**Kick-off: compact air cylinder**

A customer builds small handling stations and sells them by catalogue to teaching labs and small workshops. They need a compact double-acting air cylinder to push, clamp and eject light parts. Their users fit and service it themselves. We will make 5,000 a year.

**Performance**
- 16 mm bore; 35 mm stroke, +1.4/-0.
- 70 N of useful push at 5 bar. Moves unloaded from 0.7 bar, works up to 10 bar and survives 15 bar proof.
- Carries 0.6 kg centred at the rod tip, in any attitude, and stops it at either end from 500 mm/s without outside help.
- Clean indoor use on dry, unoiled air, -10 to 60 °C.
- At most 105 mm long with the rod in, and at most 150 g.

**What it must fit**
- Either end bolts to the customer's bracket plates, 30 mm square and 6 mm thick. Fittings aside, the body may not overhang them. The four screws sit on a 20 mm square: M4 into the cylinder, or M3 right through it.
- Air fittings are M5 x 0.8, gasket-sealed, with studs that enter 3.5 mm. Both go on one face.
- The customer's tools have an M6 x 1 thread, 6 mm deep, and must lock on the rod. Users have 6 mm and 10 mm spanners and need to reach the rod end with a plate on the front.
- Two of the customer's round 4 mm magnetic position switches must fit on any of the other three faces, inside the outline, and be adjustable along the stroke.
- Users must be able to replace the sliding seals with hand tools.

**Our shop**

We are a turning and milling shop with a small moulding press. We can't get aluminium bearing alloys. Our bottoming taps leave 1.5 pitches of thread unfinished and need another 1.5 pitches of hole below.

# The design

**What the air and the payload ask for**

- Push: the 16 mm bore has 201 mm², so 5 bar gives 101 N and 10 bar gives 201 N. Seal drag is about 6 N, an estimate to be tested.
- Landing: payload and moving parts weigh about 0.633 kg. ½ x 0.633 x 0.5² = 0.079 J, plus the work of the air. I design for a 700 N peak on the stops, an estimate to be tested.
- Proof: 1.5 MPa x 201 mm² = 302 N on each end closure.
- Side load: 0.6 kg across the extended tip is 5.9 N.

**Design decisions**

1. **One grooved barrel carries everything.** Separate end caps would need screws of their own where the customer's four screws already run. I put both closures inside one aluminium 6063-T6 body, 29 mm square and 67 mm long. In steel its roughly 31 cm³ would weigh over 240 g. Six switch grooves, 4.2 mm round behind 3 mm mouths, run along the three faces without ports. An extrusion gives these undercut grooves directly, and 5,000 bodies use about 335 m of it. The wall between bore and groove is 1.9 mm. At proof its hoop stress is about 1.5 x 8 / 1.9 = 6 MPa.

2. **Both ends open, closed by retaining rings.** A blind bore would save a plate, a seal and a ring, but a through bore lets reamer and hone run out. A rolled-in closure couldn't be reopened. An M18 x 1 screwed cap would leave 0.9 mm under the switch grooves over its whole thread. A DIN 472 ring for a 17 mm bore leaves 1.0 mm over a groove only 1.1 mm wide. The 17 mm mouth also lets the 16.3 mm piston seal pass the ring groove untouched. A 30 degree cone then leads it into the bore.

3. **Urethane stops, not air cushions.** Air cushions would add a plunger, a seal and a throttle at each end, and make the cylinder longer. Two 4 mm rings of 95 Shore A urethane (TPU) stand 1.2 mm proud instead. I estimate 0.8 mm of squeeze at 10 bar, to be tested. Four shallow grooves across each face let air reach the middle while the piston rests there.

4. **An 8 mm rod, guided in the collar.** The 6 mm spanner needs flats on something thicker than 6 mm. The rod is stainless 304, ground to 7.96 mm. With no bearing alloy available, the 6061-T6 collar gets a 25 µm hard anodic coat, which closes its 8.03 mm bore to leave about 0.045 mm of play. The collar is 9.3 mm long, with guide lands on both sides of the rod seal. With the rod out, the load sits 68 mm ahead of the guide's middle, and the piston's rear land 14.7 mm behind it. The land takes 5.9 x 68 / 14.7 = 27 N and the collar 33 N. Over 6.4 mm of guide that averages 33 / (8 x 6.4) = 0.64 MPa.

5. **The rod's tail is riveted into the piston.** A thin M5 nut would add 2.7 mm, and its 8 mm hexagon wouldn't enter the rear stop's 6.5 mm hole. I drill the 4.98 mm tail to 3.5 mm and flare its rim flush into the piston. At 700 N the drilled section carries 700 / 9.9 mm² = 71 MPa. This is also why the rod is 304: free-cutting 303 is more likely to split when flared.

6. **The magnet rides loose between spacer and piston.** The spacer's step is 2.65 mm long and the magnet 2.5 mm thick, so riveting doesn't load the brittle magnet.

7. **Ports sit over the closures.** The wall is 6.5 mm thick. The M5 pockets are 6 mm deep: 3.6 mm of full thread, then the room that our taps need. This leaves a 0.5 mm floor. A 1 mm feed hole, 0.7 mm inboard of each port's centre, enters the chamber beyond the closure's O-ring. Choked air passes at about 200 m/s with a flow coefficient of 0.8: 200,000 x 0.8 x 0.785 / 201 = 625 mm/s of piston speed.

8. **The ends follow the customer's hardware.** Four 3.5 mm holes pass M3 screws. At both ends they have 6.5 mm counterbores, 4 mm deep, and 7 mm of full M4 thread below. The 3.5 mm hole makes the M4 flanks shallow, hence that length. The rod has 10 mm of M6 thread; a thin 3.2 mm nut, 10 mm across flats, leaves 6.8 mm for the tool.

**Length along the axis**

Front closure and stop 12.7, travel 35.6, piston and spacer 10.2, rear closure and stop 8.5: 67 mm. The rod stands out 25.5 mm.

**Making it**

- Body: saw the extrusion, face and bore, drill and tap, hone, hard anodise with the threads plugged.
- Rod: turn, drill the tail, mill the flats, grind, passivate.
- Collar, rear plate, piston, spacer: turn from 6061-T6 bar. Anodise the closures and chromate the moving pieces.
- Stops: injection mould.
- Buy: seals, O-rings, bonded ferrite magnet, retaining rings, nut.

There are no cables or hoses inside. Switches and fittings are the user's.

**Assembly and service**

1. Slide spacer, magnet, tail O-ring and piston onto the rod. Flare the tail, then grease the groove and stretch in the piston seal.
2. Fit the rod seal, front stop and O-ring to the collar, and the other stop and O-ring to the rear plate.
3. Grease the bore. Fit the rear plate and its ring.
4. Insert the rod from the front. Slide the collar over a thimble that covers the thread and flats, then fit its ring.
5. Leak-test, stroke, and run on the nut.

For service, remove the tool, any front plate, the nut and the front ring; collar and rod then draw out.

**Check against the brief**

- Bore 16 mm: met.
- Stroke 35 mm, +1.4/-0: 35.6 mm between unloaded stops. Landings at 10 bar briefly make it 35.6 + 2 x 0.8 = 37.2 mm, and at 5 bar, with 0.6 mm of squeeze, 36.8 mm: both over the 36.4 mm limit. If the customer's limit covers landing, the stops must be stiffer. Tolerances and squeeze at rest must be worked out before release, then tested.
- 70 N at 5 bar: met by calculation, 101 N less about 6 N of drag.
- Unloaded from 0.7 bar: 14 N out and 10.6 N back against that drag; to be tested.
- 10 bar working, 15 bar proof: the wall's 6 MPa at proof and the ring groove's 700 / 21.9 mm² = 32 MPa on landing are far below 6063-T6's yield of about 170 MPa. The flare's hold under repeated landings isn't calculated yet; proof to be tested.
- 0.6 kg from 500 mm/s: speed and stopping to be tested. The feed holes have only a quarter in hand. Carrying it sideways isn't proven: the collar's edge pressure needs a sum, and its wear a test.
- Dry air, -10 to 60 °C: greased once at assembly. Life, and the stops' stiffness when cold and at 60 °C, to be tested.
- Length 105 mm: met, 92.5 mm.
- Mass 150 g: met, about 122 g by estimate.
- Plates and screws: met. The body is 29 mm square, and an M4 x 16 screw through the plate engages 6 mm of thread.
- Fittings: met for 3.5 mm studs. The thread is shorter than the 4.5 mm that ISO 16030 asks.
- Tools and spanners: met. The flats end 3.5 mm ahead of a fitted plate.
- Switches: met for fit and adjustment. They slide in from an end and lie 1 mm under the face, two to a side. Whether the magnet works them reliably through the wall is to be tested.
- Replaceable sliding seals: met only once we supply a thimble to protect the rod seal, besides the user's circlip pliers. It isn't in the model yet, and must fill the flats within the rod's 7.96 mm. The static O-ring under the piston is riveted in and goes with the rod assembly.
- 5,000 a year: the processes suit it, but extruding, honing, grinding and anodising need outside suppliers; not costed.

Trade-offs: there is no rod wiper, so dust shortens life. The rod can spin, so a tool that must hold its angle needs an outside guide, as does any larger side load.

design.py (build123d, millimetres) builds the pieces and their assembly, and ends with product, the parts list, where each made piece names the folder of its shop programs. Its other words: bodies: what moves as one, the first standing still; joins: how the copies of a body hold; joints: a tree, each at 0 in the pose drawn; flexible: thin and springy; stops: copies that meet at the end of a range; order: each copy with the way it comes from, and how far; show: about six seconds of the product at work; stands: false if it is held, hung or bolted down; mounted: what a wall, door or bench holds; set: formed after fitting; yearly: how many are made in a year; spec: the ratings, loads, sizes and flows of such a product; drives: what moves each axis; tools: tool points with their payload.

FILE: design.py
"""Compact double-acting air cylinder: 16 mm bore, 35 mm stroke, piston magnet, rubber bumpers, male rod end.

Every piece is built along its own Z, which is the cylinder's axis.
"""

import math

from build123d import *


# Ratings
BORE = 16
STROKE = 35  # +1.4 / -0
TRAVEL = STROKE + 0.6  # bumper to bumper, so that the parts' tolerances never leave the stroke short
ROD_SIZE = 8
WORKING_BAR = 5
MOST_BAR = 10
PROOF_BAR = 15
PUSH_PER_BAR = math.pi / 4 * BORE**2 / 10
PAYLOAD_KG = 0.6
IMPACT_N = 700  # peak on a bumper when the payload lands at full speed and pressure

# Edges
LEAD_IN = 0.3
RIM_BREAK = 0.1  # edges that must stay nearly square
SEAT_ANGLE = 30  # cones that lead the seals in and seat each closure
SEAT_SLOPE = math.tan(math.radians(SEAT_ANGLE))
TAP_LEAD = 1.5  # pitches of unfinished thread on a bottoming tap
TAP_ROOM = 1.5  # pitches of hole under its tip

# Body profile
BODY_L = 67
BODY_W = 29
CORNER_D = 38
AXIS_HEIGHT = BODY_W / 2
SWITCH_D = 4.2  # grooves for round 4 mm position switches
SWITCH_MOUTH = 3
SWITCH_PITCH = 7
SWITCH_DEPTH = 3
SWITCH_FACES = (0, 180, 270)

# Mounting holes, alike at both ends
MOUNT_PITCH = 20
COUNTERBORE_D = 6.5
COUNTERBORE_DEPTH = 4
MOUNT_THREAD_D, MOUNT_THREAD_PITCH = 4, 0.7  # M4
MOUNT_THREAD_L = 7  # full thread
MOUNT_TAPPED_L = MOUNT_THREAD_L + TAP_LEAD * MOUNT_THREAD_PITCH
THROUGH_D = 3.5  # passes an M3 bolt

# Ports
PORT_FROM_END = 7.5
PORT_D, PORT_PITCH = 5, 0.8  # M5 x 0.8 for gasket-sealed fittings
PORT_THREAD_L = 3.6  # full thread: a 4 mm stud enters 3.5 under its gasket
PORT_TAPPED_L = PORT_THREAD_L + TAP_LEAD * PORT_PITCH
PORT_CORE_D = PORT_D - PORT_PITCH
PORT_DEPTH = PORT_TAPPED_L + TAP_ROOM * PORT_PITCH
FEED_D = 1
FEED_OFFSET = 0.7  # inboard of the port's centre, between the O-ring and the piston's end of travel
PORT_Z = (PORT_FROM_END, BODY_L - PORT_FROM_END)
FEED_Z = (PORT_Z[0] + FEED_OFFSET, PORT_Z[1] - FEED_OFFSET)

# Bore mouths and retaining rings: DIN 472 groove for a 17 mm bore
MOUTH_D = 17
MOUTH_LEAD_L = 0.5  # leads the seals and the squeezed ring in
MOUTH_LEAD_D = MOUTH_D + 2 * MOUTH_LEAD_L * SEAT_SLOPE
RING_FROM_END = 1.2
RING_GROOVE_D = 17.8
RING_GROOVE_W = 1.1
RING_EASE_D = MOUTH_D + 2 * LEAD_IN * SEAT_SLOPE  # the groove's unloaded edge is eased for the seals
RING_T, RING_BACK_W = 1, 2  # the section of the stock ring, DIN 472 17 x 1
RING_END_W = 1
RING_GAP = 3
LUG_D, PLIER_HOLE_D = 2.9, 1.7  # the stock ring's lugs, which take 1.3 mm plier tips
LUG_DROP = 6.9

# Closures: what collar and rear plate share, measured from the face under the ring
CLOSURE_FROM_END = RING_FROM_END + RING_T
CLOSURE_PLAY = 0.1  # the spigot alone pilots a closure; the anodic coats take up to half of this
FLANGE_D = MOUTH_D - 0.3  # clear of the mouth; it stands off the cone by enough to seat the ring
FLANGE_T = 1.6
SPIGOT_D = BORE - CLOSURE_PLAY
SPIGOT_AT = FLANGE_T + (FLANGE_D - SPIGOT_D) / 2 / SEAT_SLOPE
SEAT_L = (MOUTH_D - BORE) / 2 / SEAT_SLOPE
MOUTH_DEPTH = CLOSURE_FROM_END + FLANGE_T
O_RING_ID, O_RING_CORD = 14, 1
O_GLAND_H = 0.8 * O_RING_CORD  # squeezes the cord by a fifth
O_GROOVE_D = BORE - 2 * O_GLAND_H
O_GROOVE_AT = 2.8
O_GROOVE_W = 1.5

# Bumpers: urethane of 95 Shore A
BUMPER_T = 4
BUMPER_PROUD = 1.2  # the rated impact presses it in by 0.6 at working pressure and 0.8 at most
BUMPER_BARB = 0.5
BUMPER_FLANGE_T = 0.8
UNDERCUT_W = BUMPER_FLANGE_T + 0.1
BUMPER_PLAY = 0.2
VENT_R, VENT_DEPTH, VENTS = 0.6, 0.3, 4  # round grooves that let air behind a seated bumper
FRONT_BUMPER_D = 14.8  # air passes round it, even when it bulges
REAR_BUMPER_ID = 6.5  # clears the rod's flare and gives room to bulge
BUMPER_SEAT_DEPTH = BUMPER_T - BUMPER_PROUD

# Rear plate, which holds the rear bumper in a recess
PLATE_L = 5.1
RECESS_D = 11.8

# Collar and rod seal. The whole bore guides the rod: a short land before the seal, and a long one in the grease behind it
COLLAR_L = 9.3
COLLAR_SPIGOT_END = 5.7
GUIDE_D = ROD_SIZE + 0.03  # an oversize reamer: the hard anodic coat closes it to size
NOSE_D = 10.8  # carries the guide on through the front bumper
NOSE_AT = COLLAR_L - BUMPER_SEAT_DEPTH
NOSE_GROOVE_D = NOSE_D - 2 * BUMPER_BARB
ROD_SEAL_D, ROD_SEAL_W = 10.5, 2
ROD_SEAL_AT, ROD_SEAL_ROOM = 2.5, 2.5
LIP_FLARE, LIP_T, LIP_L = 0.2, 0.4, 1

# Magnet and spacer, measured from the rod's shoulder
MAGNET_D, MAGNET_ID, MAGNET_T = 15.5, 10, 2.5
SPACER_L = 4.3
SPACER_D = 15.8  # its flange strikes the front bumper
STEP_D = MAGNET_ID - 0.2
STEP_L = MAGNET_T + 0.15  # the flare's grip bypasses the brittle magnet

# Piston and its seal, measured from the face on the spacer
PISTON_D = BORE - 0.1  # runs greased in the honed, hard-anodised bore
PISTON_L = 5.9
SEAL_GROOVE_D, SEAL_GROOVE_W = 11.4, 2.5
SEAL_GROOVE_AT = 1  # leaves the wide land at the rear, where a side load on the rod bears
PISTON_SEAL_W = 2
CROWN_W, CROWN_H = 0.5, 1
PISTON_SEAL_GRIP = 0.3  # on each diameter
TAIL_HOLE_D = 5
TAIL_GLAND_D = TAIL_HOLE_D + 2 * O_GLAND_H  # an O-ring here shuts the way along the rod's tail
FLARE_L, FLARE_ANGLE = 1.2, 30
FLARE_D = TAIL_HOLE_D + 2 * FLARE_L * math.tan(math.radians(FLARE_ANGLE))

# Piston rod, measured from its tip
ROD_D = ROD_SIZE - 0.04  # runs in the reamed collar
ROD_OUT = 25.5
THREAD_D, THREAD_PITCH = 6, 1  # M6-6h, unplated
THREAD_L = 10
TIP_CHAMFER = 0.5
RELIEF_D = 4.7  # just under the thread's root
END_L = 12
CONE_ANGLE = 30
CONE_L = (ROD_D - THREAD_D) / 2 / math.tan(math.radians(CONE_ANGLE))
FLATS_AF = 6
FLATS_L = 4
TAIL_D = TAIL_HOLE_D - 0.02
TAIL_L = SPACER_L + PISTON_L
TAIL_BORE_D, TAIL_BORE_L = 3.5, 2  # drilled, so that only a thin rim is flared
DRILL_ANGLE = 140
TAIL_POINT_AT = TAIL_L - TAIL_BORE_L - TAIL_BORE_D / 2 / math.tan(math.radians(DRILL_ANGLE / 2))

# Rod nut: ISO 4035 M6, a jam nut that locks against whatever the user screws onto the rod
NUT_AF, NUT_T = 10, 3.2
NUT_FACE_D = 9.8
NUT_CHAMFER_ANGLE = 30
NUT_COUNTERSINK = 0.4
NUT_FROM_TIP = 5.4

# Places along the axis from the body's front face, rod retracted
FRONT_STOP = CLOSURE_FROM_END + COLLAR_L + BUMPER_PROUD
SPACER_X = FRONT_STOP + TRAVEL
PISTON_X = SPACER_X + SPACER_L
REAR_STOP = PISTON_X + PISTON_L
PLATE_X = BODY_L - CLOSURE_FROM_END
SHOULDER_AT = ROD_OUT + SPACER_X
ROD_L = SHOULDER_AT + TAIL_L
assert math.isclose(REAR_STOP, PLATE_X - PLATE_L - BUMPER_PROUD), "the piston rests on the rear bumper"


def half_section(*corners):
    """The half section of a round feature, from its (diameter, z) corners."""
    with BuildSketch(Plane.XZ) as section:
        with BuildLine():
            Polyline(*[(d / 2, z) for d, z in corners], close=True)
        make_face()
    return section.sketch


def band(inner_d, outer_d, start, width):
    """The half section of a square groove or a plain ring."""
    return half_section((inner_d, start), (outer_d, start), (outer_d, start + width), (inner_d, start + width))


def rims(part, *circles):
    """The round edges of a part at the given (diameter, z)."""
    edges = part.edges().filter_by(GeomType.CIRCLE)
    return [e for d, z in circles for e in edges if abs(2 * e.radius - d) < 1e-4 and abs(e.arc_center.Z - z) < 1e-4]


def body_profile():
    """The extruded section without its bore: a square with round corners and six switch grooves."""
    with BuildSketch() as profile:
        Rectangle(BODY_W, BODY_W)
        Circle(CORNER_D / 2, mode=Mode.INTERSECT)
        with Locations(*[Rot(0, 0, angle) for angle in SWITCH_FACES]):
            with Locations(*[(BODY_W / 2 - SWITCH_DEPTH, side * SWITCH_PITCH / 2) for side in (-1, 1)]):
                Circle(SWITCH_D / 2, mode=Mode.SUBTRACT)
                Rectangle(2 * SWITCH_DEPTH, SWITCH_MOUTH, align=(Align.MIN, Align.CENTER), mode=Mode.SUBTRACT)
    return profile.sketch


def closure_section(spigot_end, *inner_end):
    """Flange, cone and spigot of a closure, and the corners that lead from there to the axis."""
    return half_section((0, 0), (FLANGE_D, 0), (FLANGE_D, FLANGE_T), (SPIGOT_D, SPIGOT_AT), (SPIGOT_D, spigot_end), *inner_end)


def make_body():
    """Front face at z = 0, ports toward +Y."""
    seat_end, groove_end = MOUTH_DEPTH + SEAT_L, RING_FROM_END + RING_GROOVE_W
    mouth = [(0, 0), (MOUTH_LEAD_D, 0), (MOUTH_D, MOUTH_LEAD_L), (MOUTH_D, MOUTH_DEPTH), (BORE, seat_end), (0, seat_end)]
    ring_groove = [
        (MOUTH_D, RING_FROM_END), (RING_GROOVE_D, RING_FROM_END), (RING_GROOVE_D, groove_end), (RING_EASE_D, groove_end), (MOUTH_D, groove_end + LEAD_IN),
    ]
    with BuildPart() as body:
        extrude(body_profile(), amount=BODY_L)
        Hole(BORE / 2)

        # The rear end repeats the front end
        for face, inward in ((0, 1), (BODY_L, -1)):
            for corners in (mouth, ring_groove):
                revolve(half_section(*[(d, face + inward * depth) for d, depth in corners]), Axis.Z, mode=Mode.SUBTRACT)
            with Locations(Plane((0, 0, face), x_dir=(1, 0, 0), z_dir=(0, 0, -inward))):
                with GridLocations(MOUNT_PITCH, MOUNT_PITCH, 2, 2):
                    CounterBoreHole(MOUNT_THREAD_D / 2, COUNTERBORE_D / 2, COUNTERBORE_DEPTH, COUNTERBORE_DEPTH + MOUNT_TAPPED_L)
        with GridLocations(MOUNT_PITCH, MOUNT_PITCH, 2, 2):
            Hole(THROUGH_D / 2)

        # Ports, each with a feed hole into its chamber
        with Locations(*[Plane((0, BODY_W / 2, z), z_dir=(0, 1, 0)) for z in PORT_Z]):
            CounterBoreHole(PORT_CORE_D / 2, PORT_D / 2, PORT_TAPPED_L, PORT_DEPTH)
        with Locations(*[Plane((0, BODY_W / 2, z), z_dir=(0, 1, 0)) for z in FEED_Z]):
            Hole(FEED_D / 2, BODY_W / 2)
    return body.part


def make_piston_rod(straight_tail=None):
    """Tip at z = 0. With straight_tail, the rod before flaring, its tail of that length."""
    if straight_tail:
        end = SHOULDER_AT + straight_tail
        tail = [(TAIL_D, end - LEAD_IN), (TAIL_D - 2 * LEAD_IN, end), (TAIL_BORE_D, end)]
    else:
        bend, spread = ROD_L - FLARE_L, FLARE_D - TAIL_HOLE_D
        tail = [(TAIL_D, bend), (TAIL_HOLE_D, bend), (FLARE_D, ROD_L), (TAIL_BORE_D + spread, ROD_L), (TAIL_BORE_D, bend)]
    with BuildPart() as rod:
        outline = half_section(
            (0, 0), (THREAD_D, 0), (THREAD_D, THREAD_L), (RELIEF_D, THREAD_L), (RELIEF_D, END_L),
            (THREAD_D, END_L), (ROD_D, END_L + CONE_L), (ROD_D, SHOULDER_AT), (TAIL_D, SHOULDER_AT), *tail,
            (TAIL_BORE_D, ROD_L - TAIL_BORE_L), (0, SHOULDER_AT + TAIL_POINT_AT),
        )
        revolve(outline, Axis.Z)
        chamfer(rims(rod, (THREAD_D, 0)), TIP_CHAMFER)

        # Two spanner flats that run out at 45 degrees
        flat, out, last = FLATS_AF / 2, ROD_SIZE / 2, END_L + FLATS_L
        with BuildSketch(Plane.XZ):
            with BuildLine():
                Polyline((flat, END_L), (out, END_L), (out, last + out - flat), (flat, last), close=True)
            make_face()
            mirror(about=Plane.YZ)
        extrude(amount=ROD_SIZE / 2, both=True, mode=Mode.SUBTRACT)
    return rod.part


def make_collar():
    """Front closure and rod bearing. Outer face at z = 0."""
    nose = (FRONT_BUMPER_D, COLLAR_SPIGOT_END), (FRONT_BUMPER_D, NOSE_AT), (NOSE_D, NOSE_AT), (NOSE_D, COLLAR_L), (0, COLLAR_L)
    with BuildPart() as collar:
        revolve(closure_section(COLLAR_SPIGOT_END, *nose), Axis.Z)
        revolve(band(O_GROOVE_D, BORE, O_GROOVE_AT, O_GROOVE_W), Axis.Z, mode=Mode.SUBTRACT)
        revolve(band(NOSE_GROOVE_D, NOSE_D, NOSE_AT, UNDERCUT_W), Axis.Z, mode=Mode.SUBTRACT)
        Hole(GUIDE_D / 2)
        revolve(band(ROD_SIZE, ROD_SEAL_D, ROD_SEAL_AT, ROD_SEAL_ROOM), Axis.Z, mode=Mode.SUBTRACT)
        chamfer(rims(collar, (SPIGOT_D, COLLAR_SPIGOT_END), (NOSE_D, COLLAR_L), (GUIDE_D, COLLAR_L)), LEAD_IN)
        chamfer(rims(collar, (FLANGE_D, 0), (GUIDE_D, 0)), RIM_BREAK)
    return collar.part


def make_rear_plate():
    """Rear closure, with the undercut recess that its bumper snaps into. Outer face at z = 0"""
    floor = PLATE_L - BUMPER_SEAT_DEPTH
    with BuildPart() as plate:
        revolve(closure_section(PLATE_L, (0, PLATE_L)), Axis.Z)
        revolve(band(O_GROOVE_D, BORE, O_GROOVE_AT, O_GROOVE_W), Axis.Z, mode=Mode.SUBTRACT)
        with Locations((0, 0, PLATE_L)):
            Hole(RECESS_D / 2, BUMPER_SEAT_DEPTH)
        revolve(band(0, RECESS_D + 2 * BUMPER_BARB, floor, UNDERCUT_W), Axis.Z, mode=Mode.SUBTRACT)
        chamfer(rims(plate, (SPIGOT_D, PLATE_L), (RECESS_D, PLATE_L)), LEAD_IN)
        chamfer(rims(plate, (FLANGE_D, 0)), RIM_BREAK)
    return plate.part


def make_magnet_spacer():
    """The face on the rod's shoulder at z = 0"""
    step_at = SPACER_L - STEP_L
    with BuildPart() as spacer:
        revolve(half_section((0, 0), (SPACER_D, 0), (SPACER_D, step_at), (STEP_D, step_at), (STEP_D, SPACER_L), (0, SPACER_L)), Axis.Z)
        Hole(TAIL_HOLE_D / 2)
        chamfer(rims(spacer, (SPACER_D, 0), (STEP_D, SPACER_L), (TAIL_HOLE_D, 0)), LEAD_IN)
    return spacer.part


def make_piston():
    """The face on the spacer at z = 0"""
    with BuildPart() as piston:
        with BuildSketch():
            Circle(PISTON_D / 2)
        extrude(amount=PISTON_L)
        revolve(band(SEAL_GROOVE_D, BORE, SEAL_GROOVE_AT, SEAL_GROOVE_W), Axis.Z, mode=Mode.SUBTRACT)
        with Locations((0, 0, PISTON_L)):
            CounterSinkHole(TAIL_HOLE_D / 2, FLARE_D / 2, counter_sink_angle=2 * FLARE_ANGLE)
        revolve(band(0, TAIL_GLAND_D, 0, O_GROOVE_W), Axis.Z, mode=Mode.SUBTRACT)
        chamfer(rims(piston, (PISTON_D, PISTON_L), (TAIL_GLAND_D, 0)), LEAD_IN)
        chamfer(rims(piston, (PISTON_D, 0)), RIM_BREAK)
    return piston.part


def make_bumper(free_d, seat_d):
    """A urethane ring, its vented striking face at z = 0, with a snap flange on the side of its seat"""
    toward_seat = math.copysign(1, seat_d - free_d)
    neck_d = seat_d - toward_seat * BUMPER_PLAY
    flange_d = neck_d + toward_seat * 2 * BUMPER_BARB
    flange_at = BUMPER_T - BUMPER_FLANGE_T
    with BuildPart() as bumper:
        outline = half_section((free_d, 0), (neck_d, 0), (neck_d, flange_at), (flange_d, flange_at), (flange_d, BUMPER_T), (free_d, BUMPER_T))
        revolve(outline, Axis.Z)
        chamfer(rims(bumper, (flange_d, BUMPER_T)), LEAD_IN)
        with Locations((0, 0, VENT_DEPTH - VENT_R)):
            with PolarLocations((free_d + neck_d) / 4, VENTS, start_angle=180 / VENTS):
                Cylinder(VENT_R, abs(neck_d - free_d), rotation=(0, 90, 0), mode=Mode.SUBTRACT)
    return bumper.part


def make_front_bumper():
    return make_bumper(FRONT_BUMPER_D, NOSE_D)


def make_rear_bumper():
    return make_bumper(REAR_BUMPER_ID, RECESS_D)


def make_rod_seal():
    """U-cup with its heel at z = 0, its lips drawn free"""
    inner, outer, root = ROD_SIZE - 2 * LIP_FLARE, ROD_SEAL_D + 2 * LIP_FLARE, ROD_SEAL_W - LIP_L
    with BuildPart() as seal:
        outline = half_section(
            (ROD_SIZE, 0), (ROD_SEAL_D, 0), (ROD_SEAL_D, root), (outer, ROD_SEAL_W), (outer - 2 * LIP_T, ROD_SEAL_W), (ROD_SEAL_D - 2.5 * LIP_T, root),
            (ROD_SIZE + 2.5 * LIP_T, root), (inner + 2 * LIP_T, ROD_SEAL_W), (inner, ROD_SEAL_W), (ROD_SIZE, root),
        )
        revolve(outline, Axis.Z)
    return seal.part


def make_piston_seal():
    """Double-acting ring with a narrow crown, its middle at z = 0, drawn free"""
    inner, outer, side = SEAL_GROOVE_D - PISTON_SEAL_GRIP, BORE + PISTON_SEAL_GRIP, PISTON_SEAL_W / 2
    with BuildPart() as seal:
        outline = half_section(
            (inner, -side), (outer - 2 * CROWN_H, -side), (outer, -CROWN_W / 2), (outer, CROWN_W / 2), (outer - 2 * CROWN_H, side), (inner, side),
        )
        revolve(outline, Axis.Z)
        fillet(seal.edges().filter_by(GeomType.CIRCLE), CROWN_W / 2)
    return seal.part


def make_o_ring(inner_d=O_RING_ID):
    """Static seal of each closure, drawn free"""
    with BuildPart() as ring:
        Torus((inner_d + O_RING_CORD) / 2, O_RING_CORD / 2)
    return ring.part


def make_tail_o_ring():
    """Static seal between the rod's tail and the piston, drawn free"""
    return make_o_ring(TAIL_HOLE_D)


def make_ring_magnet():
    """Magnetised along its axis"""
    with BuildPart() as magnet:
        revolve(band(MAGNET_ID, MAGNET_D, 0, MAGNET_T), Axis.Z)
    return magnet.part


def make_retaining_ring():
    """As it sits in its groove, gap toward -Y."""
    lugs = [(side * (RING_GAP + LUG_D) / 2, -LUG_DROP) for side in (-1, 1)]
    with BuildPart() as ring:
        with BuildSketch():
            Circle(RING_GROOVE_D / 2)
            with Locations((0, (RING_END_W - RING_BACK_W) / 2)):
                Circle((RING_GROOVE_D - RING_BACK_W - RING_END_W) / 2, mode=Mode.SUBTRACT)
            with Locations(*lugs):
                Circle(LUG_D / 2)
                Rectangle(LUG_D, LUG_D, align=(Align.CENTER, Align.MAX))
                Circle(PLIER_HOLE_D / 2, mode=Mode.SUBTRACT)
            Rectangle(RING_GAP, RING_GROOVE_D, align=(Align.CENTER, Align.MAX), mode=Mode.SUBTRACT)
            Circle(RING_GROOVE_D / 2, mode=Mode.INTERSECT)
        extrude(amount=RING_T)
    return ring.part


def make_rod_nut():
    with BuildPart() as nut:
        with BuildSketch():
            RegularPolygon(NUT_AF / 2, 6, major_radius=False, rotation=90)
        extrude(amount=NUT_T)
        clear_d = 1.2 * NUT_AF
        drop = (clear_d - NUT_FACE_D) / 2 * math.tan(math.radians(NUT_CHAMFER_ANGLE))
        crown = half_section((0, 0), (NUT_FACE_D, 0), (clear_d, drop), (clear_d, NUT_T - drop), (NUT_FACE_D, NUT_T), (0, NUT_T))
        revolve(crown, Axis.Z, mode=Mode.INTERSECT)
        Hole(THREAD_D / 2)
        chamfer(rims(nut, (THREAD_D, 0), (THREAD_D, NUT_T)), NUT_COUNTERSINK)
    return nut.part


def on_axis(x, way=1):
    """A place on the cylinder's axis: the piece's Z points to the rear (or the front, with way = -1), its Y up."""
    return Location(Plane((x, 0, AXIS_HEIGHT), x_dir=(0, way, 0), z_dir=(way, 0, 0)))


if __name__ == "__main__":
    o_ring, retaining_ring = make_o_ring(), make_retaining_ring()
    o_ring_at = O_GROOVE_AT + O_GROOVE_W / 2
    assembly = Compound(children=[
        on_axis(0) * make_body(),  # Body-1
        on_axis(CLOSURE_FROM_END) * make_collar(),  # Collar-1
        on_axis(CLOSURE_FROM_END + ROD_SEAL_AT) * make_rod_seal(),  # Rod seal-1
        on_axis(FRONT_STOP, -1) * make_front_bumper(),  # Front bumper-1
        on_axis(CLOSURE_FROM_END + o_ring_at) * o_ring,  # O-ring-1
        on_axis(RING_FROM_END) * retaining_ring,  # Retaining ring-1
        on_axis(PLATE_X, -1) * make_rear_plate(),  # Rear plate-1
        on_axis(REAR_STOP) * make_rear_bumper(),  # Rear bumper-1
        on_axis(PLATE_X - o_ring_at) * o_ring,  # O-ring-2
        on_axis(PLATE_X) * retaining_ring,  # Retaining ring-2
        on_axis(-ROD_OUT) * make_piston_rod(),  # Piston rod-1
        on_axis(SPACER_X) * make_magnet_spacer(),  # Magnet spacer-1
        on_axis(PISTON_X - MAGNET_T) * make_ring_magnet(),  # Ring magnet-1
        on_axis(PISTON_X + O_GROOVE_W / 2) * make_tail_o_ring(),  # Tail O-ring-1
        on_axis(PISTON_X) * make_piston(),  # Piston-1
        on_axis(PISTON_X + SEAL_GROOVE_AT + SEAL_GROOVE_W / 2) * make_piston_seal(),  # Piston seal-1
        on_axis(NUT_FROM_TIP - ROD_OUT) * make_rod_nut(),  # Rod nut-1
    ])

FRONT, REAR = [-1, 0, 0], [1, 0, 0]
ROD_TIP = [-ROD_OUT, 0, AXIS_HEIGHT]
FEED_LEVEL = AXIS_HEIGHT + (BORE + FRONT_BUMPER_D) / 4

product = {
    "name": "Compact air cylinder, 16 mm bore, 35 mm stroke",
    "yearly": 5000,
    "pieces": {
        "Body": {"folder": "body", "material": "aluminium 6063-T6", "finish": "#969696 hard anodised aluminium"},
        "Piston rod": {"folder": "piston_rod", "material": "stainless steel 304", "finish": "#a0a0a0 stainless steel", "set": True},
        "Collar": {"folder": "collar", "material": "aluminium 6061-T6", "finish": "#969696 hard anodised aluminium"},
        "Rear plate": {"folder": "rear_plate", "material": "aluminium 6061-T6", "finish": "#969696 anodised aluminium"},
        "Piston": {"folder": "piston", "material": "aluminium 6061-T6", "finish": "aluminium"},
        "Magnet spacer": {"folder": "magnet_spacer", "material": "aluminium 6061-T6", "finish": "aluminium"},
        "Front bumper": {"folder": "front_bumper", "material": "TPU", "finish": "#d8c890 plastic"},
        "Rear bumper": {"folder": "rear_bumper", "material": "TPU", "finish": "#d8c890 plastic"},
        "Rod seal": {"bought": "pneumatic U-cup rod seal 8x10.5x2 NBR 70", "material": "rubber NBR", "finish": "black rubber", "grams": 0.08},
        "Piston seal": {"bought": "pneumatic double-acting piston seal 16x11.4x2 NBR 70", "material": "rubber NBR", "finish": "black rubber", "grams": 0.24},
        "O-ring": {"bought": "ORING 14x1", "material": "rubber NBR", "finish": "black rubber"},
        "Tail O-ring": {"bought": "ORING 5x1", "material": "rubber NBR", "finish": "black rubber"},
        "Ring magnet": {"bought": "bonded ferrite ring magnet 15.5x10x2.5, axial", "material": "ferrite", "finish": "dark grey plastic", "grams": 1},
        "Retaining ring": {"bought": "internal retaining ring (circlip) DIN 472 17x1, phosphated", "material": "spring steel", "finish": "blackened steel", "grams": 0.65, "flexible": True},
        "Rod nut": {"bought": "ISO4035 M6", "finish": "#a0a0a0 zinc steel"},
    },
    "bodies": {
        "barrel": ["Body-1"],
        "rod": ["Piston rod-1", "Magnet spacer-1", "Ring magnet-1", "Tail O-ring-1", "Piston-1", "Piston seal-1", "Rod nut-1"],
    },
    "joins": [
        ["Piston rod-1", "Piston-1", "stake"],
        ["Front bumper-1", "Collar-1", "snap"],
        ["Rear bumper-1", "Rear plate-1", "snap"],
        # Each ring is squeezed with pliers and springs into its groove
        ["Retaining ring-1", "Body-1", "snap"],
        ["Retaining ring-2", "Body-1", "snap"],
    ],
    # The rod is driven along its axis and is free to spin about it.
    "joints": [{"name": "stroke", "type": "turn-slide", "on": "barrel", "moves": "rod", "at": [0, 0, AXIS_HEIGHT], "axis": FRONT, "range": [0, TRAVEL]}],
    "stops": [
        {"joint": "stroke.slide", "at": 0, "between": ["Piston-1", "Rear bumper-1"]},
        {"joint": "stroke.slide", "at": TRAVEL, "between": ["Magnet spacer-1", "Front bumper-1"]},
    ],
    # Supply: air at 0.7 to 10 bar from the machine's 5/2 valve. The rear port extends the rod (101 N at 5 bar), the front port
    # retracts it (75 N). There are no electrics: the magnet works switches that the user slides into the grooves.
    # Rated (5 bar) and peak (10 bar) are the outward forces; the return gives three quarters of each
    "drives": [{"joint": "stroke.slide", "by": ["Body-1", "Piston-1"], "rated": round(WORKING_BAR * PUSH_PER_BAR), "peak": round(MOST_BAR * PUSH_PER_BAR), "speed": 500, "brake": False}],
    "tools": [{"on": "Piston rod-1", "at": ROD_TIP, "payload_kg": PAYLOAD_KG}],
    # Greased for life with 0.3 g of lithium-soap grease, NLGI 2, so that it runs on dry air
    "order": [
        {"group": "piston and rod", "steps": [
            {"put": ["Piston rod-1"]},
            {"put": ["Magnet spacer-1"], "from": REAR, "travel": 15},
            {"put": ["Ring magnet-1"], "from": REAR, "travel": 15},
            {"put": ["Tail O-ring-1"], "from": REAR, "travel": 10},
            {"put": ["Piston-1"], "from": REAR, "travel": 15},  # then the tail's rim is flared flush on an orbital riveter
            {"put": ["Piston seal-1"], "from": REAR, "travel": 10},  # its groove is packed with grease
        ]},
        {"group": "front closure", "steps": [
            {"put": ["Collar-1"]},
            {"put": ["Rod seal-1"], "from": FRONT, "travel": 10},  # folded in; its cup and both lands are greased
            {"put": ["Front bumper-1"], "from": REAR, "travel": 10},
            {"put": ["O-ring-1"], "from": REAR, "travel": 10},
        ]},
        {"group": "rear closure", "steps": [
            {"put": ["Rear plate-1"]},
            {"put": ["Rear bumper-1"], "from": FRONT, "travel": 10},
            {"put": ["O-ring-2"], "from": FRONT, "travel": 10},
        ]},
        {"put": ["Body-1"]},  # bore and mouths are greased
        {"put": ["@rear closure"], "from": REAR, "travel": 15},
        {"put": ["Retaining ring-2"], "from": REAR, "travel": 10},
        {"put": ["@piston and rod"], "from": FRONT, "travel": 65},
        {"put": ["@front closure"], "from": FRONT, "travel": 42},  # over a thimble on the thread and flats; the rod is greased
        {"put": ["Retaining ring-1"], "from": FRONT, "travel": 32},
        {"put": ["Rod nut-1"], "from": FRONT, "travel": 12},
    ],
    "show": [
        {"move": {"stroke.slide": TRAVEL}, "seconds": 1.8},
        {"move": {"stroke.slide": 0}, "seconds": 1.8},
        {"move": {"stroke.slide": TRAVEL}, "seconds": 0.6},
        {"move": {"stroke.slide": 0}, "seconds": 0.6},
        {"move": {"stroke.slide": TRAVEL}, "seconds": 0.6},
        {"move": {"stroke.slide": 0}, "seconds": 0.6},
    ],
    "stands": False,
    "mounted": ["Body-1"],
    "spec": {
        "size": [BODY_L + ROD_OUT, BODY_W, BODY_W],
        "grams": 122,
        "mates": [["Body-1", "M5"], ["Body-1", "M4"], ["Body-1", f"holes {MOUNT_PITCH}"], ["Piston rod-1", "M6"]],
        "work": [{"drive": "stroke.slide", "by": "fluid", "out": "stroke.slide", "travel": TRAVEL, "newtons": 70, "rated": round(WORKING_BAR * PUSH_PER_BAR)}],
        "loads": [
            {"in": "Body-1", "bar": PROOF_BAR},
            {"on": "Piston rod-1", "newtons": round(MOST_BAR * PUSH_PER_BAR), "way": REAR, "at": ROD_TIP},
            {"on": "Piston rod-1", "newtons": IMPACT_N, "way": FRONT, "at": ROD_TIP},
            {"on": "Piston rod-1", "newtons": round(PAYLOAD_KG * 9.81), "way": [0, 0, -1], "at": ROD_TIP},
        ],
        "flows": [
            {"of": "air", "bar": MOST_BAR, "in": [port, 0, BODY_W - 1], "out": [feed, 0, FEED_LEVEL], "bore": FEED_D}
            for port, feed in zip(PORT_Z, FEED_Z)
        ],
    },
}
